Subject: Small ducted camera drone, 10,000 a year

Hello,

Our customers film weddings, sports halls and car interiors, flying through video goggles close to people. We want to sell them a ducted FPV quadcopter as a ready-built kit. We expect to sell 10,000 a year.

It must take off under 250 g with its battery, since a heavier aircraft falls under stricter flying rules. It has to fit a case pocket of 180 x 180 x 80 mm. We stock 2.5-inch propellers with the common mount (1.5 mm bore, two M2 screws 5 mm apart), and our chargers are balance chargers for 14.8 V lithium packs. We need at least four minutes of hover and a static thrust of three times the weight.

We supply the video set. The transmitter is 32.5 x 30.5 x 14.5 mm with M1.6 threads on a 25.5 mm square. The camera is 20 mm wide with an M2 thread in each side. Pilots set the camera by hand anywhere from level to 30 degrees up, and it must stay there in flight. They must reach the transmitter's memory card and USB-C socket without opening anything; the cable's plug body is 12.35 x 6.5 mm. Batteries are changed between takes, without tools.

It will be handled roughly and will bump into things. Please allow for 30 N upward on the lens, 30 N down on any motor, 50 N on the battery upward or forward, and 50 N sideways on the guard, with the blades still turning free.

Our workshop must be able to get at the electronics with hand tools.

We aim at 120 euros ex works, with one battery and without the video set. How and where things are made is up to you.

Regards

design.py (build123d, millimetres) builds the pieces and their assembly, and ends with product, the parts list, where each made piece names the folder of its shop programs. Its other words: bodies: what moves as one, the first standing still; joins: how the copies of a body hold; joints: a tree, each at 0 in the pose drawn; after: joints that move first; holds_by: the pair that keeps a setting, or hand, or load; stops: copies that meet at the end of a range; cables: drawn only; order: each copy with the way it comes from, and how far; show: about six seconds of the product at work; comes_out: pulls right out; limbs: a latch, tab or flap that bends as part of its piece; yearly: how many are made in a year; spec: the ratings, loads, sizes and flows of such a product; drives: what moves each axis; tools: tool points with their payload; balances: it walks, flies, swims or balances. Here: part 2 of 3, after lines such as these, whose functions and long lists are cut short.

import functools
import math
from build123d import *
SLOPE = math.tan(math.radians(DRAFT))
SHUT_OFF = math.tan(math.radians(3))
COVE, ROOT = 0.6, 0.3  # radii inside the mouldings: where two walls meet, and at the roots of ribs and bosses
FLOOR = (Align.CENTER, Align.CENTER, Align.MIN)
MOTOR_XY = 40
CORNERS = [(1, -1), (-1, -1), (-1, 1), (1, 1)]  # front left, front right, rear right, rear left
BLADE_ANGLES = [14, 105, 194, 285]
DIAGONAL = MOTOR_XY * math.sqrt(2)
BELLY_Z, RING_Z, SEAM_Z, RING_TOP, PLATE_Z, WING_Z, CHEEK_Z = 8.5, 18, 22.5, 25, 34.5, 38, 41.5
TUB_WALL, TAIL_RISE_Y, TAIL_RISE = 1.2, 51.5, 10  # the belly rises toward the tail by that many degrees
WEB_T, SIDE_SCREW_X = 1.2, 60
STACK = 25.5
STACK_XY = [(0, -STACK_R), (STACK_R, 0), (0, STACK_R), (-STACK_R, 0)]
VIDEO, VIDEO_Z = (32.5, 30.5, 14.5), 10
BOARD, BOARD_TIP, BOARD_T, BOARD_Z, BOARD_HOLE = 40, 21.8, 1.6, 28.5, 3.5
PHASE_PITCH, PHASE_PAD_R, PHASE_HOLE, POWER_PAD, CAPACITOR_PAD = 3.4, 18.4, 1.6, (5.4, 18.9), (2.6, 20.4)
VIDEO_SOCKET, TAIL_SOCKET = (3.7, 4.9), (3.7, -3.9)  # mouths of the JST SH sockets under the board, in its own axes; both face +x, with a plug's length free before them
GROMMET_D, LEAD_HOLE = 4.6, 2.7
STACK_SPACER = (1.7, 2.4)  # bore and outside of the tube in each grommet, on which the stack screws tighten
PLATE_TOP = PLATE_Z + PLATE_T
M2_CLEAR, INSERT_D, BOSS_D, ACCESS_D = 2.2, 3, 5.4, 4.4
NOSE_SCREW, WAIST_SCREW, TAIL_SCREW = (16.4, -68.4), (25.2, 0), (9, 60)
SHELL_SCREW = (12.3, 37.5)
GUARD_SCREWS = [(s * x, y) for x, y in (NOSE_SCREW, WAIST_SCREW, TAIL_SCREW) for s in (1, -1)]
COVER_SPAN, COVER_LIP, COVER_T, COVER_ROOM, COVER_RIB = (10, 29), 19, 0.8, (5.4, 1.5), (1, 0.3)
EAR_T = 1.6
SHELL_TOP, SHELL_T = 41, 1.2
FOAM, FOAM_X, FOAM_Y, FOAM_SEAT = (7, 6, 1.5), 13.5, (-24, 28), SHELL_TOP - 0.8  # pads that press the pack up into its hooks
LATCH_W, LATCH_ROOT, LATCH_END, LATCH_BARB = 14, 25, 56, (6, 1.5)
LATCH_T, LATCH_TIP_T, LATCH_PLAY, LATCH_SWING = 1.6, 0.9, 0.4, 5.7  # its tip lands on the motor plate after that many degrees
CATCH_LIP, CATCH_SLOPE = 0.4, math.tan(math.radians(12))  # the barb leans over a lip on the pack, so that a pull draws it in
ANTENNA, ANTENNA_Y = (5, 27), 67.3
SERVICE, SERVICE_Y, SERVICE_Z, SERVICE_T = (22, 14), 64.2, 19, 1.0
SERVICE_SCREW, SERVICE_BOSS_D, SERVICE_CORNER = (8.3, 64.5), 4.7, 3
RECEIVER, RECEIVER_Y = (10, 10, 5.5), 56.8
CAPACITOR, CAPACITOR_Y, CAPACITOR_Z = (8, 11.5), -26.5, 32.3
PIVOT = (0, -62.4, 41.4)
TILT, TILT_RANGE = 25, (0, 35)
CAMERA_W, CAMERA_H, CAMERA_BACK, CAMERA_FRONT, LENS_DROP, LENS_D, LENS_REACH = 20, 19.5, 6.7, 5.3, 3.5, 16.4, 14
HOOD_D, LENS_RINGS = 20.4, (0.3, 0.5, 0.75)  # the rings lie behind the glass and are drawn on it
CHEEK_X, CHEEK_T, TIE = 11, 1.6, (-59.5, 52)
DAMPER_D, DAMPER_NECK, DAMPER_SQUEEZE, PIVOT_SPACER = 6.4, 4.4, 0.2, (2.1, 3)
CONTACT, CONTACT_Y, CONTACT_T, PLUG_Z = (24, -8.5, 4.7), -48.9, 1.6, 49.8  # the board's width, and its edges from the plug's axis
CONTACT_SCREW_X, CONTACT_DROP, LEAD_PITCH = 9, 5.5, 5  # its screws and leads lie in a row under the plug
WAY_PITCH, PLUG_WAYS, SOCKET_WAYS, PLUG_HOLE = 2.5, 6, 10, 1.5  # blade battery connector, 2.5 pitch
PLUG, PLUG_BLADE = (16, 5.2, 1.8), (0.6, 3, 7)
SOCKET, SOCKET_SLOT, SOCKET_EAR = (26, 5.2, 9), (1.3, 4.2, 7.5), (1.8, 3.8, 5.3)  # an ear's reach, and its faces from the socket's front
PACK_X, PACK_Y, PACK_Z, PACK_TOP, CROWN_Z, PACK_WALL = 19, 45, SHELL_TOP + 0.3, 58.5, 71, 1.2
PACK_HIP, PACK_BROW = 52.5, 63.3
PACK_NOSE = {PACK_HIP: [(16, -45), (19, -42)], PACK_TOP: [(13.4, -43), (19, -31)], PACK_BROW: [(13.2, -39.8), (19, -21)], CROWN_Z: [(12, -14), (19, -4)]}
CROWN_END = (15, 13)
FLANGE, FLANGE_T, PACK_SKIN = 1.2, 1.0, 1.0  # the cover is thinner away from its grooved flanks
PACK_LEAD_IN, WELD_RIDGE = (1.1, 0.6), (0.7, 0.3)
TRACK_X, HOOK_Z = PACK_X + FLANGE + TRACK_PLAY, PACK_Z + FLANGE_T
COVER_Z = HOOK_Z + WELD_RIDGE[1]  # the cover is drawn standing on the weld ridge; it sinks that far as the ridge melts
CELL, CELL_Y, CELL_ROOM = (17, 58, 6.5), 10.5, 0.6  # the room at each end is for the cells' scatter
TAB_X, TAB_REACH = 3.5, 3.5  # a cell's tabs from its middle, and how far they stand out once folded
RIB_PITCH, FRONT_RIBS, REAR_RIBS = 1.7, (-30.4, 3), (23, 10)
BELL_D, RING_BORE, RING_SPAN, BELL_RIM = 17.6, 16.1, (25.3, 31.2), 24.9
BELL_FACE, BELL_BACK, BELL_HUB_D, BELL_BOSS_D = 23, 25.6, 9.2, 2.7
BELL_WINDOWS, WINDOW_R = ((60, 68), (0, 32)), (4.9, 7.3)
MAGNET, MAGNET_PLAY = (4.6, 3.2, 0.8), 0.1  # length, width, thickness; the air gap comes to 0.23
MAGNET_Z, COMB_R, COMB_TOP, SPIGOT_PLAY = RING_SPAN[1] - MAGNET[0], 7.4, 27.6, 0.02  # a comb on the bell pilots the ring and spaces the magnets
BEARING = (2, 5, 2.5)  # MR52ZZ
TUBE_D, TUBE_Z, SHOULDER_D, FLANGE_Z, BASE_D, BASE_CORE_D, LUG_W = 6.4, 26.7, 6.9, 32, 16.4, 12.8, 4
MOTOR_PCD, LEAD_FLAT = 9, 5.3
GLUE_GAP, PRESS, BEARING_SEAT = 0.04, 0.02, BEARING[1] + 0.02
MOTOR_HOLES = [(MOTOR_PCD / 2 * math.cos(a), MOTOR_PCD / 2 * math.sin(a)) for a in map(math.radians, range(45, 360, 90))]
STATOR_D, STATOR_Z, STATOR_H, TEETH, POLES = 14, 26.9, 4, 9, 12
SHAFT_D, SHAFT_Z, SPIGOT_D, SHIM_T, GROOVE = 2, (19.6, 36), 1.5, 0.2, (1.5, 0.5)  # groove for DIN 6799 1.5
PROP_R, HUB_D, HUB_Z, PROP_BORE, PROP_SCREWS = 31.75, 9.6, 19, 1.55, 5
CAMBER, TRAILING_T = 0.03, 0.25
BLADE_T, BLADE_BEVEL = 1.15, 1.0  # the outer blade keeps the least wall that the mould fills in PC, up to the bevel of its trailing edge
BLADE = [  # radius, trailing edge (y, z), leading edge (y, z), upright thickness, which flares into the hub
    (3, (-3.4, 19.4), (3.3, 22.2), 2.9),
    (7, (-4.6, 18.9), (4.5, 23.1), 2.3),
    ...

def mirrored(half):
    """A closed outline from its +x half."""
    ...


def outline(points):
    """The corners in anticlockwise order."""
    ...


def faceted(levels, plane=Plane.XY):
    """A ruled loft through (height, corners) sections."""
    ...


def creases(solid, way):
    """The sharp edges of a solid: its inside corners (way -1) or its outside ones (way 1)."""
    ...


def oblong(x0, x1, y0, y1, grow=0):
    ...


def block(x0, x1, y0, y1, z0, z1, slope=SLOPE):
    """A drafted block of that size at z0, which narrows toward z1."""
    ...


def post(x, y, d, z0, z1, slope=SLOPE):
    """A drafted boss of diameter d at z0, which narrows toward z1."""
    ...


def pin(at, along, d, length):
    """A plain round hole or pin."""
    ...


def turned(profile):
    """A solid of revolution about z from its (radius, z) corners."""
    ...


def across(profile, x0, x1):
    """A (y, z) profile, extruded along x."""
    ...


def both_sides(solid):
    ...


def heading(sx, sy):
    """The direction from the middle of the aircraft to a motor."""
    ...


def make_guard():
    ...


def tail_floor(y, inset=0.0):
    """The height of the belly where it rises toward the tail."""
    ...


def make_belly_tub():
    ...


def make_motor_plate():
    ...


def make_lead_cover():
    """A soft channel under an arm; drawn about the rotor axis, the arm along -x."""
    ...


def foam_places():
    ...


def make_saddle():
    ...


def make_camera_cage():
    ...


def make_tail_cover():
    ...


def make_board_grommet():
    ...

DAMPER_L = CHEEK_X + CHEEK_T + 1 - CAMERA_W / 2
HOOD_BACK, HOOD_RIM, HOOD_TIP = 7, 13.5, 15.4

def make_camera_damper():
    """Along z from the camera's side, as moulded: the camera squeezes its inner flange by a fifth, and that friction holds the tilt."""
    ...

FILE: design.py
def make_lens_hood():
    """Along the lens's axis, z measured from the pivot; the long petals lie on y."""
    grip, recess, r = 0.98 * LENS_D / 2, HOOD_D / 2 - 1, HOOD_D / 2
    with BuildPart() as hood:
        add(turned([(grip, HOOD_BACK), (r - 0.8, HOOD_BACK), (r, HOOD_RIM - 2), (r + 0.03, HOOD_RIM), (recess, HOOD_RIM), (recess - 0.1, HOOD_BACK + 4), (grip, HOOD_BACK + 3)]))
        for angles, wide, out, tip in (((90, 270), 4.8, 0.9, HOOD_TIP), ((0, 180), 2.8, 0.3, HOOD_RIM + 0.8)):
            with BuildPart(mode=Mode.PRIVATE) as petal:
                add(turned([(recess + 0.3, HOOD_BACK + 2), (r - 0.6, HOOD_BACK + 2), (r + out, HOOD_RIM), (r + out - 0.3, tip), (recess + 0.5, tip), (recess + 0.2, HOOD_RIM - 0.5)]))
                add(across([(-wide + 0.3, HOOD_BACK), (wide - 0.3, HOOD_BACK), (wide, HOOD_RIM), (wide - 1.5, HOOD_TIP + 0.1), (1.5 - wide, HOOD_TIP + 0.1), (-wide, HOOD_RIM)], 0, 15), mode=Mode.INTERSECT)
            add([Rot(Z=a) * petal.part for a in angles])
    return hood.part


def make_camera():
    with BuildPart() as camera:
        with BuildSketch(Plane.XY.offset(-LENS_DROP - CAMERA_H / 2)):
            Polygon(*outline(mirrored([(CAMERA_W / 2 - 1, -CAMERA_FRONT), (CAMERA_W / 2, 1 - CAMERA_FRONT), (CAMERA_W / 2, CAMERA_BACK - 3), (CAMERA_W / 2 - 3, CAMERA_BACK)])), align=None)
        extrude(amount=CAMERA_H)
        low = -LENS_DROP - CAMERA_H / 2
        for s in (1, -1):
            add(Rot(Z=90) * across([(s * 11, low - 1), (s * 11, low + 4), (s * 6, low - 1)], -10, 10), mode=Mode.SUBTRACT)
        barrel = [(0, CAMERA_FRONT), (LENS_D / 2 + 0.8, CAMERA_FRONT), (LENS_D / 2 + 0.8, HOOD_BACK), (LENS_D / 2, HOOD_BACK), (LENS_D / 2, LENS_REACH - 1), (LENS_D / 2 - 0.5, LENS_REACH - 0.6), (LENS_D / 2 - 0.9, LENS_REACH - 1.4), (0, LENS_REACH - 1.4)]
        add(Pos(0, 0, -LENS_DROP) * Rot(X=90) * turned(barrel))
        add(both_sides(pin((CAMERA_W / 2, 0, 0), (-1, 0, 0), 2, 3.5)), mode=Mode.SUBTRACT)
    return camera.part


def make_camera_lens():
    r, seat = LENS_D / 2 - 0.9, LENS_REACH - 1.4
    with BuildPart() as lens:
        with BuildSketch(Plane.XZ):
            with BuildLine():
                Polyline((0, LENS_REACH + 0.6), (0, seat), (r, seat), (r, seat + 0.4))
                dome = TangentArc((0, LENS_REACH + 0.6), (r, seat + 0.4), tangent=(1, 0))
            make_face()
            with Locations(*[dome @ share for share in LENS_RINGS]):
                Circle(0.15, mode=Mode.SUBTRACT)
        revolve(axis=Axis.Z)
    return lens.part


# ---------------------------------------------------------------- pack
def pack_section(z, inset=0.0):
    """The pack's corners at one of the nose's levels, or at its base."""
    g, h = (wall + (z - HOOK_Z) * SLOPE for wall in (inset, inset * PACK_SKIN / PACK_WALL))
    (x0, y0), (x1, y1) = PACK_NOSE[max(z, PACK_HIP)]
    return mirrored([(x0 - h * 0.8, y0 + h * 1.1), (x1 - g, y1 + g * 0.6), (PACK_X - g, PACK_Y - 3 - h * 0.4), (PACK_X - 3 - h * 0.4, PACK_Y - h)])


def pack_body(inset=0.0):
    """The pack's outside, or with inset the room in it: a faceted nose that rises to the crown, and a lower tail."""
    skin = inset * PACK_SKIN / PACK_WALL
    step = [(CROWN_END[0] - skin, PACK_TOP - skin), (60, PACK_TOP - skin), (60, CROWN_Z + 1), (CROWN_END[1] - skin, CROWN_Z + 1)]
    with BuildPart() as part:
        add(faceted([(z - skin * (z > PACK_TOP), pack_section(z, inset)) for z in (COVER_Z - bool(inset), *PACK_NOSE)]))
        add(across(step, -30, 30), mode=Mode.SUBTRACT)
    return part.part


def plug_notch():
    """It widens downward, so that the core shuts on the cavity at an angle."""
    return block(-SOCKET[0] / 2 - 0.1, SOCKET[0] / 2 + 0.1, -PACK_Y - 0.2, -PACK_Y + 2.4, PLUG_Z + SOCKET[1] / 2 + WELD_RIDGE[1] + 0.1, PACK_Z, -SHUT_OFF)


def make_pack_cover():
    with BuildPart() as cover:
        add(pack_body())
        fillet(creases(cover.part, -1), COVE)
        with BuildPart(mode=Mode.SUBTRACT) as room:
            add(pack_body(PACK_WALL))
            fillet(creases(room.part, 1).filter_by(lambda e: e.center().Z > COVER_Z), COVE)
        for first, count in (FRONT_RIBS, REAR_RIBS):
            groove = lambda z, y, w: (z, oblong(PACK_X - 0.3 - (z - HOOK_Z) * SLOPE, PACK_X + 1, y - w, y + w))
            for y in (first + k * RIB_PITCH for k in range(count)):
                add(both_sides(faceted([groove(HOOK_Z + 2, y, 0.3), groove(CROWN_Z + 1, y, 0.6)])), mode=Mode.SUBTRACT)
        add(plug_notch(), mode=Mode.SUBTRACT)
    return cover.part


def weld_ridge():
    """The energy director, with flanks at 45 degrees, under the middle of the cover's rim."""
    width, height = WELD_RIDGE
    with BuildPart() as ridge:
        for side, mode in ((-1, Mode.ADD), (1, Mode.SUBTRACT)):
            add(faceted([(z, pack_section(HOOK_Z, (PACK_WALL + side * w) / 2)) for z, w in ((HOOK_Z, width), (COVER_Z, width - 2 * height))]), mode=mode)
        add(plug_notch(), mode=Mode.SUBTRACT)
    return ridge.part


def make_pack_base():
    """It is welded to the cover, whose walls stiffen it between the saddle's hooks."""
    top, half_w, seat, edge = HOOK_Z, SOCKET[0] / 2, PLUG_Z - SOCKET[1] / 2, PACK_X + FLANGE
    inner, flank, lip = PACK_Y - PACK_SKIN - 0.1, PACK_X - PACK_WALL - 0.1, PACK_Y + CATCH_LIP
    (run, rise), (reach, ahead, behind) = PACK_LEAD_IN, SOCKET_EAR
    with BuildPart() as base:
        add(across([(-PACK_Y, top), (-PACK_Y, PACK_Z + rise), (run - PACK_Y, PACK_Z), (lip, PACK_Z), (lip - FLANGE_T * CATCH_SLOPE, top)], -edge, edge))
        with BuildSketch(Plane.XY.offset(PACK_Z)):
            Polygon(*outline(mirrored([(edge - 1.5, -PACK_Y), (edge, 2.5 - PACK_Y), (edge, lip - 1.5), (edge - 1.5, lip)])), align=None)
        extrude(amount=FLANGE_T, mode=Mode.INTERSECT)
        add(block(-14, 14, inner - PACK_WALL, inner, top, top + 2))  # lips that locate the cover
        add(both_sides(block(flank - PACK_WALL, flank, -37, -21, top, top + 2)))
        for s in (1, -1):  # a fence at each end of the cells
            y = CELL_Y + s * (CELL[1] / 2 + CELL_ROOM + PACK_WALL / 2)
            add(block(-14, 14, y - PACK_WALL / 2, y + PACK_WALL / 2, top, top + 2.5))
        add(block(-half_w - 0.1, half_w + 0.1, -PACK_Y, PACK_WALL - PACK_Y, top, seat))  # the socket lies on two walls, and its ears in two slotted posts
        add(block(-half_w - 0.1, half_w + 0.1, SOCKET[2] - PACK_Y - 0.5 - PACK_WALL, SOCKET[2] - PACK_Y - 0.5, top, seat))
        slot = block(half_w - 1, half_w + reach + 0.02, ahead - PACK_Y + 0.03, behind - PACK_Y - 0.03, top, PLUG_Z + 3, -SLOPE)
        add(both_sides(block(half_w, half_w + reach + 1.2, ahead - PACK_Y - 1.2, behind - PACK_Y + 1.2, top, PLUG_Z + 2) - slot))
        fillet(creases(base.part, -1).filter_by(lambda e: e.center().Z < top + 0.01), ROOT)
        add(block(-0.6, 0.6, CELL_Y - CELL[1] / 2, CELL_Y + CELL[1] / 2, top, top + 0.25, 0.6))  # a ridge under the cells' rounded edges centres them
        add(weld_ridge())
    return base.part


# ---------------------------------------------------------------- motor and propeller
BEARING_Z = (TUBE_Z, PLATE_Z - BEARING[2])
CLIP_Z = PLATE_Z + SHIM_T


@functools.cache
def base_flange():
    """The motor's foot: a disc with a lug outward and to each side; the leads rise past a flat at -x, clear of the rotor."""
    with BuildSketch() as flange:
        with Locations((BASE_D / 4, 0)):
            Rectangle(BASE_D / 2 + 2, LUG_W)
        Rectangle(LUG_W, BASE_D + 2)
        Circle(BASE_CORE_D / 2)
        Circle(BASE_D / 2, mode=Mode.INTERSECT)
        fillet(flange.vertices().filter_by(lambda v: abs(v.center().length - BASE_CORE_D / 2) < 0.01 and v.X > -BASE_CORE_D / 2 + 0.1 and v.Y), 1.6)
        Polygon(*oblong(-BASE_D, -LEAD_FLAT, -BASE_D, BASE_D), align=None, mode=Mode.SUBTRACT)
    return flange.sketch


def make_motor_base():
    seat, web, lead = BEARING_SEAT / 2, BEARING[1] / 2 - 0.4, 0.15
    with BuildPart() as base:
        with BuildSketch(Plane.XY.offset(FLANGE_Z)):
            add(base_flange())
        extrude(amount=PLATE_Z - FLANGE_Z)
        add(turned([(0, TUBE_Z), (TUBE_D / 2 - lead, TUBE_Z), (TUBE_D / 2, TUBE_Z + lead), (TUBE_D / 2, STATOR_Z + STATOR_H), (SHOULDER_D / 2, STATOR_Z + STATOR_H), (SHOULDER_D / 2, FLANGE_Z), (0, FLANGE_Z)]))
        low, high = BEARING_Z[0] + BEARING[2], BEARING_Z[1]
        add(turned([(0, TUBE_Z), (seat + lead, TUBE_Z), (seat, TUBE_Z + lead), (seat, low), (web, low), (web, high), (seat, high), (seat, PLATE_Z - lead), (seat + lead, PLATE_Z), (0, PLATE_Z)]), mode=Mode.SUBTRACT)
        add([pin((x, y, FLANGE_Z), (0, 0, 1), 2, PLATE_Z - FLANGE_Z) for x, y in MOTOR_HOLES], mode=Mode.SUBTRACT)
    return base.part


@functools.cache
def bell_windows():
    """Three wide and three narrow windows between six spokes."""
    inner, outer = WINDOW_R
    with BuildSketch() as windows:
        for middle, width in BELL_WINDOWS:
            with BuildSketch(mode=Mode.PRIVATE) as window:
                a = math.radians(width / 2)
                Polygon((0, 0), (12 * math.cos(a), -12 * math.sin(a)), (12 * math.cos(a), 12 * math.sin(a)), align=None)
                Circle(outer, mode=Mode.INTERSECT)
                Circle(inner, mode=Mode.SUBTRACT)
                fillet(window.vertices(), 0.9)
            add([Rot(Z=middle + 120 * k) * window.sketch for k in range(3)])
    return windows.sketch


def make_bell():
    bore, spigot = SHAFT_D / 2, (RING_BORE - SPIGOT_PLAY) / 2
    with BuildPart() as bell:
        add(turned([(bore, BELL_FACE), (BELL_HUB_D / 2, BELL_FACE), (BELL_D / 2 - 0.8, BELL_RIM), (BELL_D / 2, BELL_RIM), (BELL_D / 2, RING_SPAN[0]), (spigot, RING_SPAN[0]),
                    (spigot, COMB_TOP - 0.15), (spigot - 0.15, COMB_TOP), (COMB_R, COMB_TOP), (COMB_R, BELL_BACK), (BELL_BOSS_D / 2, BELL_BACK), (BELL_BOSS_D / 2, TUBE_Z), (bore, TUBE_Z)]))
        with BuildSketch(Plane.XY.offset(MAGNET_Z)):
            with PolarLocations(spigot, POLES):
                Rectangle(3, MAGNET[1] + MAGNET_PLAY)
        extrude(amount=COMB_TOP - MAGNET_Z, mode=Mode.SUBTRACT)
        with BuildSketch(Plane.XY.offset(BELL_FACE)):
            add(bell_windows())
            with GridLocations(PROP_SCREWS, 0, 2, 1):
                Circle(1)
        extrude(amount=BELL_BACK - BELL_FACE, mode=Mode.SUBTRACT)
    return bell.part


def make_flux_ring():
    (z0, z1), inner, outer = RING_SPAN, RING_BORE / 2, BELL_D / 2
    with BuildPart() as ring:
        add(turned([(inner, z0), (outer, z0), (outer, z1 - 0.15), (outer - 0.15, z1), (inner, z1)]))
    return ring.part


def make_shaft():
    (z0, z1), r, seat, step = SHAFT_Z, SHAFT_D / 2, (SHAFT_D + PRESS) / 2, SPIGOT_D / 2
    with BuildPart() as shaft:
        add(turned([(0, z0), (step - 0.15, z0), (step, z0 + 0.15), (step, BELL_FACE), (seat - 0.1, BELL_FACE), (seat, BELL_FACE + 0.1), (seat, BELL_BACK), (r, BELL_BACK), (r, CLIP_Z), (GROOVE[0] / 2, CLIP_Z), (GROOVE[0] / 2, CLIP_Z + GROOVE[1]), (r, CLIP_Z + GROOVE[1]), (r, z1 - 0.15), (r - 0.15, z1), (0, z1)]))
    return shaft.part


def make_stator():
    with BuildPart() as stator:
        with BuildSketch(Plane.XY.offset(STATOR_Z)):
            Circle(4.1)
            with PolarLocations(5, TEETH, 20):
                Rectangle(2.6, 1.2)
            with PolarLocations(6.7, TEETH, 20):
                Rectangle(1.1, 3.6)
            Circle(STATOR_D / 2, mode=Mode.INTERSECT)
            Circle((TUBE_D + GLUE_GAP) / 2, mode=Mode.SUBTRACT)
        extrude(amount=STATOR_H)
    return stator.part


def make_winding():
    middle = STATOR_Z + STATOR_H / 2
    with BuildPart(mode=Mode.PRIVATE) as coil:
        with BuildSketch(Plane.YZ.offset(4.15)):
            with Locations((0, middle)):
                RectangleRounded(2.8, STATOR_H + 1.4, 1.1)
                Rectangle(1.2, STATOR_H, mode=Mode.SUBTRACT)
        extrude(amount=1.95)
    with BuildPart() as winding:
        with PolarLocations(0, TEETH, 20):
            add(coil.part)
        top = STATOR_Z + STATOR_H
        add(turned([(4.4, top + 0.1), (5.7, top + 0.1), (5.7, top + 0.6), (4.4, top + 0.6)]))
    return winding.part


def make_magnet():
    (length, width, thick), outer = MAGNET, (RING_BORE - GLUE_GAP) / 2
    with BuildPart() as magnet:
        with BuildSketch(Plane.XY.offset(MAGNET_Z)):
            Circle(outer)
            Circle(outer - thick, mode=Mode.SUBTRACT)
            Polygon(*oblong(0, outer + 1, -width / 2, width / 2), align=None, mode=Mode.INTERSECT)
        extrude(amount=length)
    return magnet.part


def camber(trailing, leading, t):
    """A point of a blade's mean line, from the trailing edge (0) to the leading edge (1)."""
    chord = leading[0] - trailing[0]
    return trailing[0] + chord * t, trailing[1] + (leading[1] - trailing[1]) * t + 4 * CAMBER * chord * t * (1 - t)


def aerofoil(trailing, leading, thick):
    """A blade's section: an elliptic nose, faces that close in gently behind it, and a bevel to the trailing edge."""
    def point(x, offset):
        """At that share of the chord from the nose, and that far above the mean line."""
        y, z = camber(trailing, leading, 1 - x)
        return Vector(y, z + offset)

    chord = math.dist(trailing, leading)
    nose, bevel = 1.4 * thick / chord, 1 - BLADE_BEVEL / chord
    stations = [*[(nose * s, thick * math.sqrt(s * (2 - s))) for s in (0.1, 0.4, 1)], ((nose + bevel) / 2, (3 * thick + BLADE_T) / 4), (bevel, BLADE_T)]
    around = [*[(x, t / 2) for x, t in stations[::-1]], (0, 0), *[(x, -t / 2) for x, t in stations]]
    with BuildSketch() as section:
        with BuildLine():
            add(Edge.make_spline([point(*at) for at in around], parameters=[math.copysign(math.sqrt(x), -offset) for x, offset in around]))
            Polyline(point(*around[-1]), point(1, -TRAILING_T / 2), point(1, TRAILING_T / 2), point(*around[0]))
        make_face()
    return section.sketch


@functools.cache
def blade():
    with BuildPart() as part:
        loft([Plane.YZ.offset(radius) * aerofoil(*section) for radius, *section in BLADE])
        Cylinder(PROP_R, 40, align=FLOOR, mode=Mode.INTERSECT)
    return part.part


def make_propeller_ccw():
    """Turns anticlockwise seen from above; bore 1.5 and two M2 holes 5 apart (T-mount)."""
    with BuildPart() as propeller:
        add(post(0, 0, HUB_D, HUB_Z, BELL_FACE))
        with PolarLocations(0, 3):
            add(blade())
        with BuildSketch(Plane.XY.offset(HUB_Z)):
            Circle(PROP_BORE / 2)
            with GridLocations(PROP_SCREWS, 0, 2, 1):
                Circle(1.05)
        extrude(amount=BELL_FACE - HUB_Z, mode=Mode.SUBTRACT)
    return propeller.part


def make_propeller_cw():
    with BuildPart() as propeller:
        add(make_propeller_ccw())
        mirror(about=Plane.XZ, mode=Mode.REPLACE)
    return propeller.part


# ---------------------------------------------------------------- boards, bare
def control_outline():
    """In the board's own axes, which lie along the arms."""
    a, b = BOARD / 2, BOARD_TIP * math.sqrt(2) - BOARD / 2
    return [(a, -b), (a, b), (b, a), (-b, a), (-a, b), (-a, -b), (-b, -a), (b, -a)]


def make_control_board():
    with BuildPart() as board:
        with BuildSketch():
            Polygon(*control_outline(), align=None)
            with GridLocations(STACK, STACK, 2, 2):
                Circle(BOARD_HOLE / 2, mode=Mode.SUBTRACT)
            with PolarLocations(PHASE_PAD_R, 4), GridLocations(0, PHASE_PITCH, 1, 3):
                Circle(PHASE_HOLE / 2, mode=Mode.SUBTRACT)
            with Locations(*[Vector(s * POWER_PAD[0], -POWER_PAD[1]).rotate(Axis.Z, -45) for s in (1, -1)]):
                Circle(LEAD_HOLE / 2, mode=Mode.SUBTRACT)
        extrude(amount=BOARD_T)
    return board.part


def make_contact_board():
    width, low, high = CONTACT
    with BuildPart() as board:
        with BuildSketch():
            Polygon(*oblong(-width / 2, width / 2, low, high), align=None)
            with GridLocations(WAY_PITCH, 0, PLUG_WAYS, 1):
                Circle(PLUG_HOLE / 2, mode=Mode.SUBTRACT)
            with Locations((0, -CONTACT_DROP)):
                with GridLocations(2 * CONTACT_SCREW_X, 0, 2, 1):
                    Circle(M2_CLEAR / 2, mode=Mode.SUBTRACT)
                with GridLocations(LEAD_PITCH, 0, 2, 1):
                    Circle(LEAD_HOLE / 2, mode=Mode.SUBTRACT)
        extrude(amount=CONTACT_T)
    return board.part


def service_outline():
    x, y = SERVICE[0] / 2, SERVICE[1] / 2
    return mirrored([(x - SERVICE_CORNER, -y), (x, SERVICE_CORNER - y), (x, y)])


def make_service_board():
    with BuildPart() as board:
        with BuildSketch():
            Polygon(*service_outline(), align=None)
            with Locations(*[(s * SERVICE_SCREW[0], SERVICE_SCREW[1] - SERVICE_Y) for s in (1, -1)]):
                Circle(1.2, mode=Mode.SUBTRACT)
        extrude(amount=SERVICE_T)
    return board.part


# ---------------------------------------------------------------- bought parts
def make_screw(d, length, head_d, head_h, key):
    """ISO 4762 cap screw; the shank points to -z."""
    with BuildPart() as screw:
        add(turned([(0, -length), (0.38 * d, -length), (d / 2, 0.12 * d - length), (d / 2, 0), (head_d / 2, 0), (head_d / 2, 0.9 * head_h), (head_d / 2 - 0.12, head_h), (0, head_h)]))
        with BuildSketch(Plane.XY.offset(head_h)):
            RegularPolygon(key / 2, 6, major_radius=False)
        extrude(amount=-0.55 * head_h, mode=Mode.SUBTRACT)
    return screw.part


def make_button_screw(length):
    with BuildPart() as screw:
        with BuildSketch(Plane.XZ):
            with BuildLine():
                Polyline((0.95, 1.3), (0, 1.3), (0, -length), (0.8, -length), (1, 0.2 - length), (1, 0), (1.85, 0), (1.85, 0.25))
                RadiusArc((1.85, 0.25), (0.95, 1.3), -1.8)
            make_face()
        revolve(axis=Axis.Z)
        with BuildSketch(Plane.XY.offset(1.3)):
            RegularPolygon(0.65, 6, major_radius=False)
        extrude(amount=-0.9, mode=Mode.SUBTRACT)
    return screw.part


def make_countersunk_screw(length):
    with BuildPart() as screw:
        add(turned([(0, -length), (0.8, -length), (1, 0.2 - length), (1, -1.24), (2.24, 0), (0, 0)]))
        with BuildSketch():
            RegularPolygon(0.65, 6, major_radius=False)
        extrude(amount=-0.9, mode=Mode.SUBTRACT)
    return screw.part


def make_tapping_screw(length):
    with BuildPart() as screw:
        add(turned([(0, -length), (0.2, -length), (1.1, 1.76 - length), (1.1, 0), (2.1, 0), (2.1, 1.05), (1.4, 1.8), (0, 1.8)]))
        with Locations((0, 0, 1.8)):
            Box(2, 0.5, 1.8, mode=Mode.SUBTRACT)
            Box(0.5, 2, 1.8, mode=Mode.SUBTRACT)
    return screw.part


def make_sleeve(bore, outside, z0, z1):
    with BuildPart() as sleeve:
        add(turned(oblong(bore / 2, outside / 2, z0, z1)))
    return sleeve.part


def make_clip():
    with BuildPart() as clip:
        with BuildSketch():
            Circle(2)
            Circle(GROOVE[0] / 2, mode=Mode.SUBTRACT)
            Polygon((0, -0.64), (2.2, -0.64), (2.2, 0.64), (0, 0.64), align=None, mode=Mode.SUBTRACT)
        extrude(amount=0.4)
    return clip.part


def make_video_unit():
    """Its USB-C socket and card slot face +x; M1.6 holes on the 25.5 square, above and below."""
    with BuildPart() as unit:
        with BuildSketch():
            Rectangle(*VIDEO[:2])
        extrude(amount=VIDEO[2])
        chamfer(unit.edges().filter_by(Axis.Z), 1.2)
        for z, way in ((0, 1), (VIDEO[2], -1)):
            add([pin((x, y, z), (0, 0, way), 1.6, 5) for x in (-STACK / 2, STACK / 2) for y in (-STACK / 2, STACK / 2)], mode=Mode.SUBTRACT)
        with BuildSketch(Plane.YZ.offset(VIDEO[0] / 2)):
            with Locations((0, 1.9)):
                SlotOverall(8.4, 2.6)
            with Locations((0, 4)):
                Rectangle(11.4, 1)
        extrude(amount=-5, mode=Mode.SUBTRACT)
    return unit.part


def make_antenna():
    with BuildPart() as antenna:
        Cylinder(ANTENNA[0] / 2, ANTENNA[1], rotation=(0, 90, 0))
        fillet(antenna.edges().filter_by(GeomType.CIRCLE), 1)
    return antenna.part


def make_receiver():
    with BuildPart() as receiver:
        Box(*RECEIVER[:2], 1, align=FLOOR)
        Box(7, 7, 2, align=FLOOR)
        with Locations((0, -3, 0)):
            Box(3, 3, RECEIVER[2], align=FLOOR)
    return receiver.part


def make_capacitor():
    with BuildPart() as capacitor:
        Cylinder(CAPACITOR[0] / 2, CAPACITOR[1], align=FLOOR)
        fillet(capacitor.edges().filter_by(GeomType.CIRCLE), 0.5)
    return capacitor.part


def make_plug():
    """Blade plug for a board, three blades a pole; it stands on z = 0."""
    thick, height, length = PLUG_BLADE
    with BuildPart(mode=Mode.PRIVATE) as contact:
        with Locations((0, 0, PLUG[2])):
            Box(thick, height, length, align=FLOOR)
        chamfer(contact.edges().group_by(Axis.Z)[-1], 0.2)
        Box(thick, 1.2, CONTACT_T + 0.4, align=(Align.CENTER, Align.CENTER, Align.MAX))
    with BuildPart() as plug:
        Box(*PLUG, align=FLOOR)
        with GridLocations(WAY_PITCH, 0, PLUG_WAYS, 1):
            add(contact.part)
    return plug.part


def make_socket():
    """Blade socket, its face at z = 0. In each funnelled slot two leaves press on the blade and follow it 0.35 to either side; it is free 0.6 up and down."""
    (width, height, depth), (reach, ahead, behind) = SOCKET_SLOT, SOCKET_EAR
    wall, pinch = width / 2, PLUG_BLADE[0] / 2 - 0.01
    with BuildPart(mode=Mode.PRIVATE) as way:
        add(faceted([(z, oblong(-wall, wall, -height / 2, height / 2, g)) for z, g in ((0, 0.3), (0.6, 0), (depth, 0))]))
        leaf = [(wall, 1), (pinch, 3.6), (pinch, 4.4), (pinch + 0.15, 4.4), (pinch + 0.15, 3.6), (wall, 2.1)]
        add(both_sides(Rot(Z=-90) * across(leaf, -1.3, 1.3)), mode=Mode.SUBTRACT)
    with BuildPart() as socket:
        Box(*SOCKET, align=FLOOR)
        with Locations((0, 0, ahead)):
            Box(SOCKET[0] + 2 * reach, SOCKET[1], behind - ahead, align=FLOOR)
        with GridLocations(WAY_PITCH, 0, SOCKET_WAYS, 1):
            add(way.part, mode=Mode.SUBTRACT)
        with Locations((0, 0, SOCKET[2])), GridLocations(WAY_PITCH, 0, SOCKET_WAYS, 1):
            Box(0.6, 2, 2.5, align=FLOOR)
    return socket.part


def make_foam_pad():
    """At its free height; the pack squeezes it by a quarter."""
    with BuildPart() as pad:
        Box(*FOAM, align=FLOOR)
    return pad.part


def make_cell():
    with BuildPart() as cell:
        Box(*CELL, align=FLOOR)
        fillet(cell.edges().filter_by(Axis.Y), 1.5)
    return cell.part


def make_pack_module():
    with BuildPart() as module:
        Box(30, 20, 1.2, align=FLOOR)
        with GridLocations(8, 0, 3, 1):
            Box(6, 5, 2.4, align=FLOOR)
    return module.part


# ---------------------------------------------------------------- assembly
FLIP = Rot(X=180)
MOUNTS = [Pos(sx * MOTOR_XY, sy * MOTOR_XY) * Rot(Z=heading(sx, sy)) for sx, sy in CORNERS]
ROTORS = [Pos(sx * MOTOR_XY, sy * MOTOR_XY) * Rot(Z=angle) for (sx, sy), angle in zip(CORNERS, BLADE_ANGLES)]
CAMERA = Pos(*PIVOT) * Rot(X=-TILT)
LENS_AXIS = CAMERA * Pos(0, 0, -LENS_DROP) * Rot(X=90)
STACK_TURN = Rot(Z=45)
CELL_Z = HOOK_Z
CELLS = [(s * (CELL[0] / 2 + 0.05), CELL_Y, CELL_Z + k * CELL[2]) for k in (0, 1) for s in (1, -1)]
MODULE_Z = CELL_Z + 2 * CELL[2]
CELL_FRONT, TAG_Y = CELL_Y - CELL[1] / 2, SOCKET[2] + 2.5 - PACK_Y
INNER_TAB, OUTER_TAB = (CELLS[0][0] + s * TAB_X for s in (-1, 1))
LOW_TAB, HIGH_TAB = (CELL_Z + k * CELL[2] for k in (0.5, 1.5))
RECEIVER_SEAT = Pos(0, RECEIVER_Y, tail_floor(RECEIVER_Y, TUB_WALL)) * Rot(X=TAIL_RISE)

if __name__ == "__main__":
    m2 = {length: make_screw(2, length, 3.8, 2, 1.5) for length in (6, 8)}
    belly_screw, stack_screw = make_screw(1.6, 4, 3, 1.6, 1.5), make_screw(1.6, 16, 3, 1.6, 1.5)
    propeller_screw, button_screw, motor_screw = make_button_screw(7), make_button_screw(5), make_button_screw(5)
    long_insert, short_insert = make_sleeve(2, INSERT_D, -4, 0), make_sleeve(2, INSERT_D, -3, 0)
    inner_ring, outer_ring = make_sleeve(BEARING[0], 2.8, 0, BEARING[2]), make_sleeve(3, BEARING[1], 0, BEARING[2])
    base, stator, winding, bell, flux_ring, magnet, shaft = make_motor_base(), make_stator(), make_winding(), make_bell(), make_flux_ring(), make_magnet(), make_shaft()
    shim, clip, lead_cover, grommet, damper, cell = make_sleeve(2.05, 2.9, 0, SHIM_T), make_clip(), make_lead_cover(), make_board_grommet(), make_camera_damper(), make_cell()
    propeller_cw, propeller_ccw = make_propeller_cw(), make_propeller_ccw()
    service_screw, standoff_screw = make_tapping_screw(6.5), make_countersunk_screw(6)
    stack_spacer, pivot_spacer = make_sleeve(*STACK_SPACER, VIDEO_Z + VIDEO[2], PLATE_Z), make_sleeve(*PIVOT_SPACER, 0, DAMPER_L)
    foam_pad, sides = make_foam_pad(), (1, -1)
    assembly = Compound(children=[
        Pos() * make_belly_tub(),  # Belly tub-1
        Pos() * make_guard(),  # Guard-1
        Pos() * make_motor_plate(),  # Motor plate-1
        Pos() * make_saddle(),  # Saddle-1

        *[Pos(x, y, FOAM_SEAT) * foam_pad for x, y in foam_places()],  # Foam pad
        Pos() * make_camera_cage(),  # Camera cage-1
        Pos() * make_tail_cover(),  # Tail cover-1
        *[at * lead_cover for at in MOUNTS],  # Lead cover
        *[Pos(x, y, PLATE_Z) * long_insert for x, y in GUARD_SCREWS],  # Deck insert
        *[Pos(s * SIDE_SCREW_X, 0, RING_Z + WEB_T) * FLIP * long_insert for s in sides],  # Side insert
        *[Pos(sx * SHELL_SCREW[0], sy * SHELL_SCREW[1], PLATE_TOP) * FLIP * short_insert for sx, sy in CORNERS],  # Shell insert
        *[Pos(s * SIDE_SCREW_X, 0, RING_Z) * FLIP * button_screw for s in sides],  # Side screw
        *[Pos(x, y, BELLY_Z) * FLIP * belly_screw for x, y in STACK_XY],  # Belly screw
        *[Pos(x, y, PLATE_TOP) * stack_screw for x, y in STACK_XY],  # Stack screw
        *[Pos(s * NOSE_SCREW[0], NOSE_SCREW[1], PLATE_TOP + EAR_T) * m2[8] for s in sides],  # Nose screw
        *[Pos(s * WAIST_SCREW[0], 0, PLATE_TOP + EAR_T) * m2[8] for s in sides],  # Waist screw
        *[Pos(s * TAIL_SCREW[0], TAIL_SCREW[1], PLATE_TOP + EAR_T) * m2[8] for s in sides],  # Tail screw
        *[Pos(sx * SHELL_SCREW[0], sy * SHELL_SCREW[1], PLATE_Z) * FLIP * button_screw for sx, sy in CORNERS],  # Shell screw
        *[at * base for at in MOUNTS],  # Motor base
        *[at * stator for at in MOUNTS],  # Stator
        *[at * winding for at in MOUNTS],  # Winding
        *[at * Pos(0, 0, z) * outer_ring for at in MOUNTS for z in BEARING_Z],  # Bearing outer ring
        *[at * Pos(0, 0, z) * inner_ring for at in MOUNTS for z in BEARING_Z],  # Bearing inner ring
        *[at * Pos(x, y, PLATE_TOP) * motor_screw for at in MOUNTS for x, y in MOTOR_HOLES],  # Motor screw
        *[at * bell for at in ROTORS],  # Bell
        *[at * flux_ring for at in ROTORS],  # Flux ring
        *[at * Rot(Z=k * 360 / POLES) * magnet for at in ROTORS for k in range(POLES)],  # Magnet
        *[at * shaft for at in ROTORS],  # Shaft
        *[at * Pos(0, 0, PLATE_Z) * shim for at in ROTORS],  # Shim
        *[at * Pos(0, 0, CLIP_Z) * clip for at in MOUNTS],  # Clip
        *[at * propeller_cw for at in ROTORS[0::2]],  # Propeller CW
        *[at * propeller_ccw for at in ROTORS[1::2]],  # Propeller CCW
        *[at * Pos(s * PROP_SCREWS / 2, 0, HUB_Z) * FLIP * propeller_screw for at in ROTORS for s in sides],  # Propeller screw
        STACK_TURN * Pos(0, 0, VIDEO_Z) * make_video_unit(),  # Video unit-1
        STACK_TURN * Pos(0, 0, BOARD_Z) * make_control_board(),  # Control board-1
        *[Pos(x, y) * grommet for x, y in STACK_XY],  # Board grommet
        *[Pos(x, y) * stack_spacer for x, y in STACK_XY],  # Stack spacer
        Pos(0, CAPACITOR_Y, CAPACITOR_Z) * Rot(X=90) * make_capacitor(),  # Capacitor-1
        RECEIVER_SEAT * make_receiver(),  # Receiver-1
        Pos(0, SERVICE_Y, SERVICE_Z) * make_service_board(),  # Service board-1
        *[Pos(s * SERVICE_SCREW[0], SERVICE_SCREW[1], SERVICE_Z + SERVICE_T) * service_screw for s in sides],  # Service screw
        Pos(0, ANTENNA_Y, PLATE_Z + ANTENNA[0] / 2) * make_antenna(),  # Antenna-1
        CAMERA * make_camera(),  # Camera-1
        LENS_AXIS * make_camera_lens(),  # Camera lens-1
        LENS_AXIS * make_lens_hood(),  # Lens hood-1
        *[Pos(s * CAMERA_W / 2, *PIVOT[1:]) * Rot(Y=s * 90) * damper for s in sides],  # Camera damper
        *[Pos(s * CAMERA_W / 2, *PIVOT[1:]) * Rot(Y=s * 90) * pivot_spacer for s in sides],  # Pivot spacer
        *[Pos(s * (CAMERA_W / 2 + DAMPER_L), *PIVOT[1:]) * Rot(Y=s * 90) * m2[6] for s in sides],  # Camera screw
        Pos(0, *TIE) * Rot(Y=90) * make_sleeve(2, 3.5, -CHEEK_X, CHEEK_X),  # Standoff-1
        *[Pos(s * (CHEEK_X + CHEEK_T), *TIE) * Rot(Y=s * 90) * standoff_screw for s in sides],  # Standoff screw
        Pos(0, CONTACT_Y, PLUG_Z) * Rot(X=-90) * Rot(Z=180) * make_contact_board(),  # Contact board-1
        Pos(0, CONTACT_Y + CONTACT_T, PLUG_Z) * Rot(X=-90) * make_plug(),  # Pack plug-1
        *[Pos(s * CONTACT_SCREW_X, CONTACT_Y + CONTACT_T, PLUG_Z - CONTACT_DROP) * Rot(X=-90) * button_screw for s in sides],  # Contact screw
        *[Pos(s * CONTACT_SCREW_X, CONTACT_Y, PLUG_Z - CONTACT_DROP) * Rot(X=-90) * short_insert for s in sides],  # Contact insert
        Pos() * make_pack_base(),  # Pack base-1
        Pos() * make_pack_cover(),  # Pack cover-1
        *[Pos(*at) * cell for at in CELLS],  # Cell
        Pos(0, 0, MODULE_Z) * make_pack_module(),  # Pack module-1
        Pos(0, -PACK_Y, PLUG_Z) * Rot(X=-90) * make_socket(),  # Pack socket-1
    ])


# ---------------------------------------------------------------- product
UP, DOWN, FORE, AFT, LEFT, RIGHT = [0, 0, 1], [0, 0, -1], [0, -1, 0], [0, 1, 0], [1, 0, 0], [-1, 0, 0]
ROTOR_NAMES = ["front left rotor", "front right rotor", "rear right rotor", "rear left rotor"]
LENS_FRONT = [round(v, 1) for v in (LENS_AXIS * Pos(0, 0, LENS_REACH)).position]
PROPELLERS = ["Propeller CW-1", "Propeller CCW-1", "Propeller CW-2", "Propeller CCW-2"]
POLARITY = [(-1, "red"), (1, "black")]  # plus lies on the aircraft's right
BLACK, BRIGHT, PLATED, DARK_STEEL = "#2a2a2c plastic", "stainless steel", "chrome", "blackened steel"


def copies(name, count, group=0):
    return [f"{name}-{group * count + k + 1}" for k in range(count)]


def put(names, way=None, travel=None):
    names = [names] if isinstance(names, str) else names
    return {"put": names, "from": way, "travel": travel} if way else {"put": names}


def thread(d, pitch, start, end, male=False):
    return {"male": male, "d": d, "pitch": pitch, "from": list(start), "to": list(end)}


def route(body, *points, place=Location()):
    """Points and directions along a cable, given in the axes of place."""
    turn = Location((0, 0, 0), place.orientation)
    return [[body, [round(v, 2) for v in (place * Pos(*at)).position], [round(v, 3) for v in (turn * Pos(*way)).position]] for at, way in points]


def motor_steps(k):
    n, inward = k + 1, [-CORNERS[k][0], -CORNERS[k][1], 0]
    low, high = ([f"Bearing {ring} ring-{2 * k + i}" for ring in ("outer", "inner")] for i in (1, 2))
    return [
        {"group": f"rotor {n}", "steps": [put(f"Bell-{n}"), put(f"Shaft-{n}", UP, 10), put(f"Flux ring-{n}", UP, 14), put(copies("Magnet", POLES, k), UP, 12)]},  # then balanced with putty in the bell
        {"group": f"motor {n}", "steps": [put(f"Motor base-{n}"), put(low, DOWN, 5), put(high, UP, 5), put([f"Stator-{n}", f"Winding-{n}"], DOWN, 8),
                                          put(f"@rotor {n}", DOWN, 14), put(f"Shim-{n}", UP, 4), put(f"Clip-{n}", inward, 6)]},
    ]


def motor_joins(k):
    n = k + 1
    return [[f"Stator-{n}", f"Motor base-{n}", "glue"], [f"Shaft-{n}", f"Bell-{n}", "press"], [f"Flux ring-{n}", f"Bell-{n}", "glue"], [f"Lead cover-{n}", "Motor plate-1", "snap"],
            *[[ring, f"Motor base-{n}", "glue"] for ring in copies("Bearing outer ring", 2, k)],  # retaining compound
            *[[ring, f"Shaft-{n}", "press"] for ring in copies("Bearing inner ring", 2, k)],  # a push fit without interference, between the bell's boss and the clip
            *[[screw, f"Motor base-{n}", "glue"] for screw in copies("Motor screw", 4, k)],  # removable thread lock
            *[[name, f"Flux ring-{n}", "glue"] for name in copies("Magnet", POLES, k)]]


def phase_lead(at, k):
    run, hole = PLATE_Z - COVER_ROOM[1] / 2, PHASE_PAD_R - DIAGONAL
    return route("airframe", ((-5.6, k * 1.05, 31.5), (-1, 0, 2)), ((-9.3, k * 1.2, run), RIGHT), ((-COVER_SPAN[1], k * 1.2, run), RIGHT),
                 ((hole + 4, k * 2.4, run), (-1, k * 0.25, 0)), ((hole, k * PHASE_PITCH, BOARD_Z + BOARD_T), DOWN), place=at)


def power_lead(s):
    x, y, low = s * LEAD_PITCH / 2, CONTACT_Y - LEAD_HOLE / 2, BOARD_Z - 2.3
    return route("airframe", ((x, y, PLUG_Z - CONTACT_DROP), DOWN), ((x, y, PLATE_Z), DOWN), ((x, -42, low), AFT), ((x, -33, low), AFT),
                 ((s * 3.9, -25.5, low - 0.2), (s * 0.25, 1, 0)), ((s * POWER_PAD[0], -POWER_PAD[1], BOARD_Z), (s * 0.2, 1, 1)))


def antenna_lead(s):
    return (route("airframe", ((VIDEO[0] / 2, 9.5, 21 + s), (1, 0.5, 0)), place=STACK_TURN)
            + route("airframe", ((3.8, 30, 21 + s), AFT), ((3, 46, 21.5 + s), AFT), ((s * 0.7, ANTENNA_Y - 6, PLATE_Z - 0.6), (0, 1, 1)), ((s * 0.7, ANTENNA_Y - 2.1, PLATE_Z + 1.2), AFT)))


def balance_lead(x, land):
    """From a solder tag of the socket, over the cells' tabs, to a land on the module."""
    return route("pack", ((x, TAG_Y, PLUG_Z), (0, 1, 0.6)), ((land, -20, MODULE_Z + 4.2), (0, 1, 0.2)), ((land, -8, MODULE_Z + 2.4), (0, 1, -0.4)))


def tag_link(s):
    """A tinned copper link, soldered across the three tags of a pole."""
    return route("pack", *[((s * (k + 0.5) * WAY_PITCH, TAG_Y, PLUG_Z), (s, 0, 0)) for k in range(PLUG_WAYS // 2)])


def pack_lead(s):
    """From the middle of that link to an upper cell's inner tab, which is an end of the series."""
    return route("pack", ((s * 1.5 * WAY_PITCH, TAG_Y, PLUG_Z), AFT), ((s * INNER_TAB, CELL_FRONT, HIGH_TAB), AFT))


def series_link(start, end):
    """Two tabs, each given as (x, z), folded toward each other, welded and sleeved."""
    (x0, z0), (x1, z1) = start, end
    return route("pack", ((x0, CELL_FRONT, z0), FORE), (((x0 + x1) / 2, CELL_FRONT - TAB_REACH, (z0 + z1) / 2), (x1 - x0, 0, z1 - z0)), ((x1, CELL_FRONT, z1), AFT))


def cell_tap(x, z):
    """From a joint of the series to a land on the module."""
    return route("pack", ((x, CELL_FRONT - TAB_REACH, z), UP), ((x, CELL_FRONT + 2, MODULE_Z + 2), AFT), ((x, -9, MODULE_Z + 1.2), (0, 1, -0.2)))


# Supply and signals
#   VBAT  pack, 14.8 V (16.8 full): cells > blade connector, three 15 A blades a pole > contact board > two 16 AWG leads > control board, with the capacitor across it.
#         Hover takes about 6 A. At full throttle the pack sags to 13 V and gives 41 A, 10 A a motor at 38,000 rpm; one motor alone reaches 45,000 at 14 A.
#         The upper cells lie turned over, so that the series runs from tab to tab: right upper, right lower, left lower, left upper. The module only taps it.
#         Nothing switches or fuses this path, so nothing can trip in the air; the shunts only meter it
#   +5V   step-down converter on the control board, or USB on the bench, each through a diode, 1 A: receiver and the 3.3 V regulator
#   +3V3  regulator on the control board, 0.3 A: processor, four motor controllers, inertial sensor, barometer, log memory, shunt amplifier
#   Each motor: a 20 A bridge and three 24 AWG leads under its arm, soldered as on such aircraft; commutation and speed by back-EMF, no encoder or brake
#   Video unit: VBAT, 0.7 A, and serial data by a four-way harness; camera by a coaxial bundle; antenna by two coaxial leads with U.FL plugs. Their plugs are not drawn
#   Receiver and USB-C: a six-way harness to the service board, with slack to lower the belly and unplug it; four wires on to the receiver
#   Charging: off the aircraft, on a balance charger. The socket's four outer ways are the three cell taps and the charge return,
#         which the module opens on overcharge or heat. The USB-C socket charges nothing
#   Stop: the transmitter's arming switch and the failsafe stop the bridges; pulling the pack isolates everything
cables = [
    *[{"d": 1, "finish": "black rubber", "through": phase_lead(at, k)} for at in MOUNTS for k in (-1, 0, 1)],
    *[{"d": LEAD_HOLE, "finish": f"{colour} rubber", "through": power_lead(s)} for s, colour in POLARITY],
    *[{"d": 0.8, "finish": f"{colour} rubber", "through": route("airframe", ((s * 1.75, CAPACITOR_Y, CAPACITOR_Z), AFT), ((s * CAPACITOR_PAD[0], -CAPACITOR_PAD[1], BOARD_Z + BOARD_T), (0, 0.4, -1)))} for s, colour in POLARITY],
    {"d": 1.4, "finish": "black rubber", "through": route("camera", ((0, CAMERA_BACK, -10), AFT), place=CAMERA)
     + route("airframe", ((0, -55.5, 21), DOWN), ((0, -48, 13), AFT), ((0, -33, 20), AFT)) + route("airframe", ((-11, -VIDEO[1] / 2, 20), (0.5, 1, 0)), place=STACK_TURN)},
    {"d": 1.3, "finish": "black rubber", "through": route("airframe", ((*VIDEO_SOCKET, BOARD_Z - 1.5), LEFT), ((9.3, 10.5, BOARD_Z - 2.6), AFT), ((11.5, 16.5, BOARD_Z - 2.8), (1, 0.8, 0)), place=STACK_TURN)
     + route("airframe", ((-1, 29.5, 20.5), DOWN), ((-2, 24.5, 14.5), (-0.2, -1, 0))) + route("airframe", ((11.5, VIDEO[1] / 2, 14.5), (-0.8, -0.5, 0)), place=STACK_TURN)},
    {"d": 1.5, "finish": "black rubber", "through": route("airframe", ((*TAIL_SOCKET, BOARD_Z - 1.5), LEFT), ((17.3, 8.5, BOARD_Z - 2.5), (0.4, 1, 0)), place=STACK_TURN)
     + route("airframe", ((1, 27, 28), (-0.6, 1, 0.1)), ((-2.8, 35.5, 19), DOWN), ((-2.5, 41.5, 11.5), AFT),
             ((-1, 50.5, 16.6), (0.1, 1, 0.7)), ((0, SERVICE_Y - SERVICE[1] / 2 + 0.5, SERVICE_Z - 0.8), AFT))},
    *[{"d": 1.1, "finish": "black rubber", "through": antenna_lead(s)} for s in (1, -1)],
    {"d": 1.2, "finish": "black rubber", "through": route("airframe", ((4.2, 3.8, 1), (0, 1, 1)), place=RECEIVER_SEAT) + route("airframe", ((2, SERVICE_Y + 3.5, SERVICE_Z), (-0.2, 0.6, 1)))},
    *[{"d": 1.3, "finish": "tin", "through": tag_link(s)} for s in (1, -1)],
    *[{"d": LEAD_HOLE, "finish": f"{colour} rubber", "through": pack_lead(s)} for s, colour in POLARITY],
    *[{"d": 0.9, "finish": "white rubber", "through": balance_lead(s * way * WAY_PITCH, s * (way * WAY_PITCH - 0.8))} for s in (1, -1) for way in (3.5, 4.5)],
    *[{"d": 0.5, "finish": "nickel", "through": series_link((s * OUTER_TAB, LOW_TAB), (s * OUTER_TAB, HIGH_TAB))} for s in (1, -1)],  # flat tabs, given by their thickness with their sleeves
    {"d": 0.5, "finish": "nickel", "through": series_link((-INNER_TAB, LOW_TAB), (INNER_TAB, LOW_TAB))},
    *[{"d": 0.9, "finish": "white rubber", "through": cell_tap(*at)} for at in [(0, LOW_TAB), *[(s * x, z) for s in (1, -1) for x, z in ((INNER_TAB, HIGH_TAB), (OUTER_TAB, CELL_Z + CELL[2]))]]],
]

VIDEO_THREADS = [thread(1.6, 0.35, (x, y, z), (x, y, z + depth)) for x in (-STACK / 2, STACK / 2) for y in (-STACK / 2, STACK / 2) for z, depth in ((0, 5), (VIDEO[2], -5))]
STATOR = "wound stator 1404, 9 slots, 4150 rpm/V, 16.8 V 10 A, 15 A in bursts"
CAMERA_UNIT = "digital FPV camera, 1/1.7 inch, 155 degrees"
MOTOR_BEARING = "ball bearing MR52ZZ 2x5x2.5"

product = {
    "name": "Ducted 2.5-inch FPV quadcopter",
    "yearly": 10000,
    "pieces": {
        "Guard": {"folder": "guard", "material": "PP-GF30", "finish": BLACK},  # 50 N on a ring takes 1.1 of the 1.85 gap at the blade tips
        "Belly tub": {"folder": "belly_tub", "material": "PA6", "finish": BLACK},
        "Motor plate": {"folder": "motor_plate", "material": "carbon fibre laminate", "finish": "#1c1c1e plastic"},  # outer layers woven at 45 degrees to the aircraft, so that fibres run along the arms
        "Saddle": {"folder": "saddle", "material": "PC-ABS", "finish": BLACK},
        "Camera cage": {"folder": "camera_cage", "material": "PA6-GF30", "finish": BLACK},
        "Tail cover": {"folder": "tail_cover", "material": "PC-ABS", "finish": BLACK},
        "Lead cover": {"folder": "lead_cover", "material": "TPU", "finish": BLACK},
        "Lens hood": {"folder": "lens_hood", "material": "TPU", "finish": BLACK},
        "Camera damper": {"folder": "camera_damper", "material": "silicone", "finish": "black rubber"},
        "Board grommet": {"folder": "board_grommet", "material": "silicone", "finish": "#3060b0 plastic"},
        "Propeller CW": {"folder": "propeller_cw", "material": "PC", "finish": "#77787a plastic"},
        "Propeller CCW": {"folder": "propeller_ccw", "material": "PC", "finish": "#77787a plastic"},
        "Motor base": {"folder": "motor_base", "material": "aluminium 7075-T6", "finish": "#2b2b2d anodised", "threads": [thread(2, 0.4, (x, y, PLATE_Z), (x, y, FLANGE_Z)) for x, y in MOTOR_HOLES]},
        "Bell": {"folder": "bell", "material": "aluminium 7075-T6", "finish": "#2b2b2d anodised", "threads": [thread(2, 0.4, (x, 0, BELL_FACE), (x, 0, BELL_BACK)) for x in (-PROP_SCREWS / 2, PROP_SCREWS / 2)]},
        "Flux ring": {"folder": "flux_ring", "material": "mild steel S235", "finish": DARK_STEEL},
        "Shaft": {"folder": "shaft", "material": "stainless steel 420", "finish": BRIGHT},
        "Pack base": {"folder": "pack_base", "material": "PC-ABS V0", "finish": BLACK},
        "Pack cover": {"folder": "pack_cover", "material": "PC-ABS V0", "finish": BLACK},
        "Control board": {"folder": "control_board", "material": "FR4", "finish": "black plastic"},
        "Contact board": {"folder": "contact_board", "material": "FR4", "finish": "black plastic"},
        "Service board": {"folder": "service_board", "material": "FR4", "finish": "black plastic"},
        "Stator": {"bought": STATOR, "material": "steel", "finish": "#24456b paint", "grams": 2.1},
        "Winding": {"bought": STATOR, "material": "copper", "finish": "copper", "grams": 1.3},
        "Magnet": {"bought": "arc magnet NdFeB N52SH {} x {} x {}".format(*MAGNET), "material": "steel", "finish": "nickel", "grams": 0.09},
        "Bearing outer ring": {"bought": MOTOR_BEARING, "material": "steel", "finish": BRIGHT, "grams": 0.15},
        "Bearing inner ring": {"bought": MOTOR_BEARING, "material": "steel", "finish": BRIGHT, "grams": 0.05},
        "Shim": {"bought": "shim washer 2 x 2.9 x 0.2", "material": "brass", "finish": "brass", "grams": 0.005},
        "Clip": {"bought": "DIN6799 1.5"},
        "Video unit": {"bought": "digital video transmitter and recorder, 5.8 GHz, 7.4 to 26.4 V 10 W", "material": "aluminium", "finish": "#55565a paint", "grams": 28, "threads": VIDEO_THREADS},
        "Camera": {"bought": CAMERA_UNIT, "material": "aluminium", "finish": "#18181a plastic", "grams": 7.8, "threads": [thread(2, 0.4, (s * CAMERA_W / 2, 0, 0), (s * (CAMERA_W / 2 - 3.5), 0, 0)) for s in (1, -1)]},
        "Camera lens": {"bought": CAMERA_UNIT, "material": "glass", "finish": "#34363c plastic", "grams": 0.5},
        "Antenna": {"bought": "dipole antenna 5.8 GHz with coaxial lead", "material": "plastic", "finish": "black plastic", "grams": 1.5},
        "Receiver": {"bought": "radio receiver 2.4 GHz with ceramic antenna, 5 V 0.3 W", "material": "FR4", "finish": "black plastic", "grams": 0.5},
        "Capacitor": {"bought": "electrolytic capacitor 470 uF 25 V low ESR, 8 x 11.5", "material": "aluminium", "finish": "#20242c plastic", "grams": 1},
        "Pack plug": {"bought": "blade battery connector plug, 6 ways at 2.5, 15 A a blade", "material": "PA6", "finish": "black plastic", "grams": 1},
        "Pack socket": {"bought": "blade battery connector socket with ears, 10 ways at 2.5, 15 A a way", "material": "PA6", "finish": "black plastic", "grams": 1.8},
        "Foam pad": {"bought": "self-adhesive urethane foam pad with slip film, {} x {} x {}".format(*FOAM), "material": "foam", "finish": "black rubber", "grams": 0.03},
        "Cell": {"bought": "lithium polymer pouch cell 3.7 V 550 mAh 75 C, 58 x 17 x 6.5", "material": "aluminium", "finish": "aluminium", "grams": 13.5},
        "Pack module": {"bought": "4S charge protection module 3 A with thermistor", "material": "FR4", "finish": "green plastic", "grams": 2.5},
        "Standoff": {"bought": "round standoff M2 x 22", "material": "aluminium", "finish": "#2b2b2d anodised", "grams": 0.4, "threads": [thread(2, 0.4, (0, 0, s * CHEEK_X), (0, 0, s * (CHEEK_X - 6))) for s in (1, -1)]},
        "Deck insert": {"bought": "INSERT M2x4"},
        "Side insert": {"bought": "INSERT M2x4"},
        "Shell insert": {"bought": "INSERT M2x3"},
        "Contact insert": {"bought": "INSERT M2x3"},
        "Stack spacer": {"bought": "spacer tube 1.7 x 2.4 x 10", "material": "aluminium", "finish": "aluminium", "grams": 0.06},
        "Pivot spacer": {"bought": "spacer tube 2.1 x 3 x 3.6", "material": "brass", "finish": "brass", "grams": 0.11},
        "Propeller screw": {"bought": "button head socket screw M2x7 with nylon locking patch", "material": "steel", "finish": PLATED, "grams": 0.2, "threads": [thread(2, 0.4, (0, 0, 0), (0, 0, -7), True)]},
        **{name: {"bought": "button head socket screw M2x5", "material": "steel", "finish": finish, "grams": 0.17, "threads": [thread(2, 0.4, (0, 0, 0), (0, 0, -5), True)]}
           for name, finish in (("Side screw", PLATED), ("Shell screw", DARK_STEEL), ("Contact screw", DARK_STEEL))},
        "Motor screw": {"bought": "button head socket screw M2x5", "material": "steel", "finish": DARK_STEEL, "grams": 0.17, "threads": [thread(2, 0.4, (0, 0, 0), (0, 0, -5), True)]},
        "Belly screw": {"bought": "ISO4762 M1.6x4", "finish": PLATED},
        "Stack screw": {"bought": "ISO4762 M1.6x16", "finish": DARK_STEEL},
        **{name: {"bought": f"ISO4762 M2x{length}", "finish": DARK_STEEL} for name, length in (("Camera screw", 6), ("Nose screw", 8), ("Waist screw", 8), ("Tail screw", 8))},
        "Standoff screw": {"bought": "ISO10642 M2x6", "finish": DARK_STEEL},
        "Service screw": {"bought": "TAPPING 2.2x6.5", "finish": DARK_STEEL},
    },
    "bodies": {
        "airframe": ["Motor plate-1", "Guard-1", "Belly tub-1"],
        **{name: [f"{piece}-{k + 1}" for piece in ("Bell", "Flux ring", "Shaft", "Shim", "Clip")] + [PROPELLERS[k], *copies("Propeller screw", 2, k), *copies("Magnet", POLES, k), *copies("Bearing inner ring", 2, k)] for k, name in enumerate(ROTOR_NAMES)},
        "camera": ["Camera-1", "Camera lens-1", "Lens hood-1", *copies("Camera screw", 2), *copies("Pivot spacer", 2)],
        "pack": ["Pack base-1", "Pack cover-1", *copies("Cell", 4), "Pack module-1", "Pack socket-1"],
    },
    "joins": [
        *[join for k in range(4) for join in motor_joins(k)],
        *[[name, "Guard-1", "press"] for name in copies("Deck insert", len(GUARD_SCREWS)) + copies("Side insert", 2)],  # all inserts are knurled and set with heat
        *[[name, "Camera cage-1", "press"] for name in copies("Contact insert", 2)],
        *[[name, "Camera cage-1" if sy < 0 else "Saddle-1", "press"] for name, (sx, sy) in zip(copies("Shell insert", 4), CORNERS)],
        *[[name, "Control board-1", "snap"] for name in copies("Board grommet", 4)],
        *[[name, "Camera cage-1", "snap"] for name in copies("Camera damper", 2)],
        *[[name, "Camera-1", "glue"] for name in copies("Camera screw", 2)],  # removable thread lock
        *[[name, "Video unit-1", "glue"] for name in copies("Stack screw", 4) + copies("Belly screw", 4)],  # removable thread lock
        ["Lens hood-1", "Camera-1", "press"],  # stretched 2 % over the barrel
        ["Pack plug-1", "Contact board-1", "solder"], ["Capacitor-1", "Camera cage-1", "glue"], ["Pack socket-1", "Pack base-1", "glue"],
        ["Pack cover-1", "Pack base-1", "weld"],  # ultrasonic, with the horn on the flat base, 1 from the ridge that melts
        ["Receiver-1", "Belly tub-1", "glue"],  # this and the following are double-sided tape, drawn without thickness
        *[[name, "Saddle-1", "glue"] for name in copies("Foam pad", 4)],
        ["Cell-1", "Pack base-1", "glue"], ["Cell-2", "Pack base-1", "glue"], ["Cell-3", "Cell-1", "glue"], ["Cell-4", "Cell-2", "glue"], ["Pack module-1", "Cell-3", "glue"],
    ],
    "joints": [
        *[{"name": name, "type": "hinge", "on": "airframe", "moves": name, "at": [sx * MOTOR_XY, sy * MOTOR_XY, STATOR_Z + STATOR_H], "axis": UP} for name, (sx, sy) in zip(ROTOR_NAMES, CORNERS)],
        {"name": "tilt", "type": "hinge", "on": "airframe", "moves": "camera", "at": list(PIVOT), "axis": RIGHT, "range": [a - TILT for a in TILT_RANGE], "holds_by": ["Camera damper-1", "Camera-1"]},
        {"name": "pack slide", "type": "slide", "on": "airframe", "moves": "pack", "at": [0, 0, PACK_Z], "axis": AFT, "range": [0, 80], "comes_out": True, "after": {"latch": LATCH_SWING}, "holds_by": ["Saddle-1", "Pack base-1"]},
    ],
    "limbs": [{"name": "latch", "of": "Saddle-1", "box": [[-LATCH_W / 2 - 0.5, LATCH_ROOT + 0.5, PLATE_TOP], [LATCH_W / 2 + 0.5, LATCH_END + 1, SHELL_TOP + 3]], "at": [0, LATCH_ROOT + 0.5, SHELL_TOP - LATCH_T / 2], "axis": RIGHT, "range": [0, LATCH_SWING]}],  # it bends along its length, not about its root
    "stops": [
        *[{"joint": "tilt", "at": a - TILT, "between": ["Camera-1", "Camera cage-1"]} for a in TILT_RANGE],
        {"joint": "pack slide", "at": 0, "between": ["Pack base-1", "Camera cage-1"]},
    ],
    "drives": [{"joint": name, "by": [f"Stator-{k + 1}", f"Magnet-{k * POLES + 1}"], "rated": 0.012, "peak": 0.023, "speed": 270000} for k, name in enumerate(ROTOR_NAMES)],
    "tools": [{"on": "Camera-1", "at": LENS_FRONT, "payload_kg": 0.005}],  # a filter on the lens
    "balances": True,
    "cables": cables,
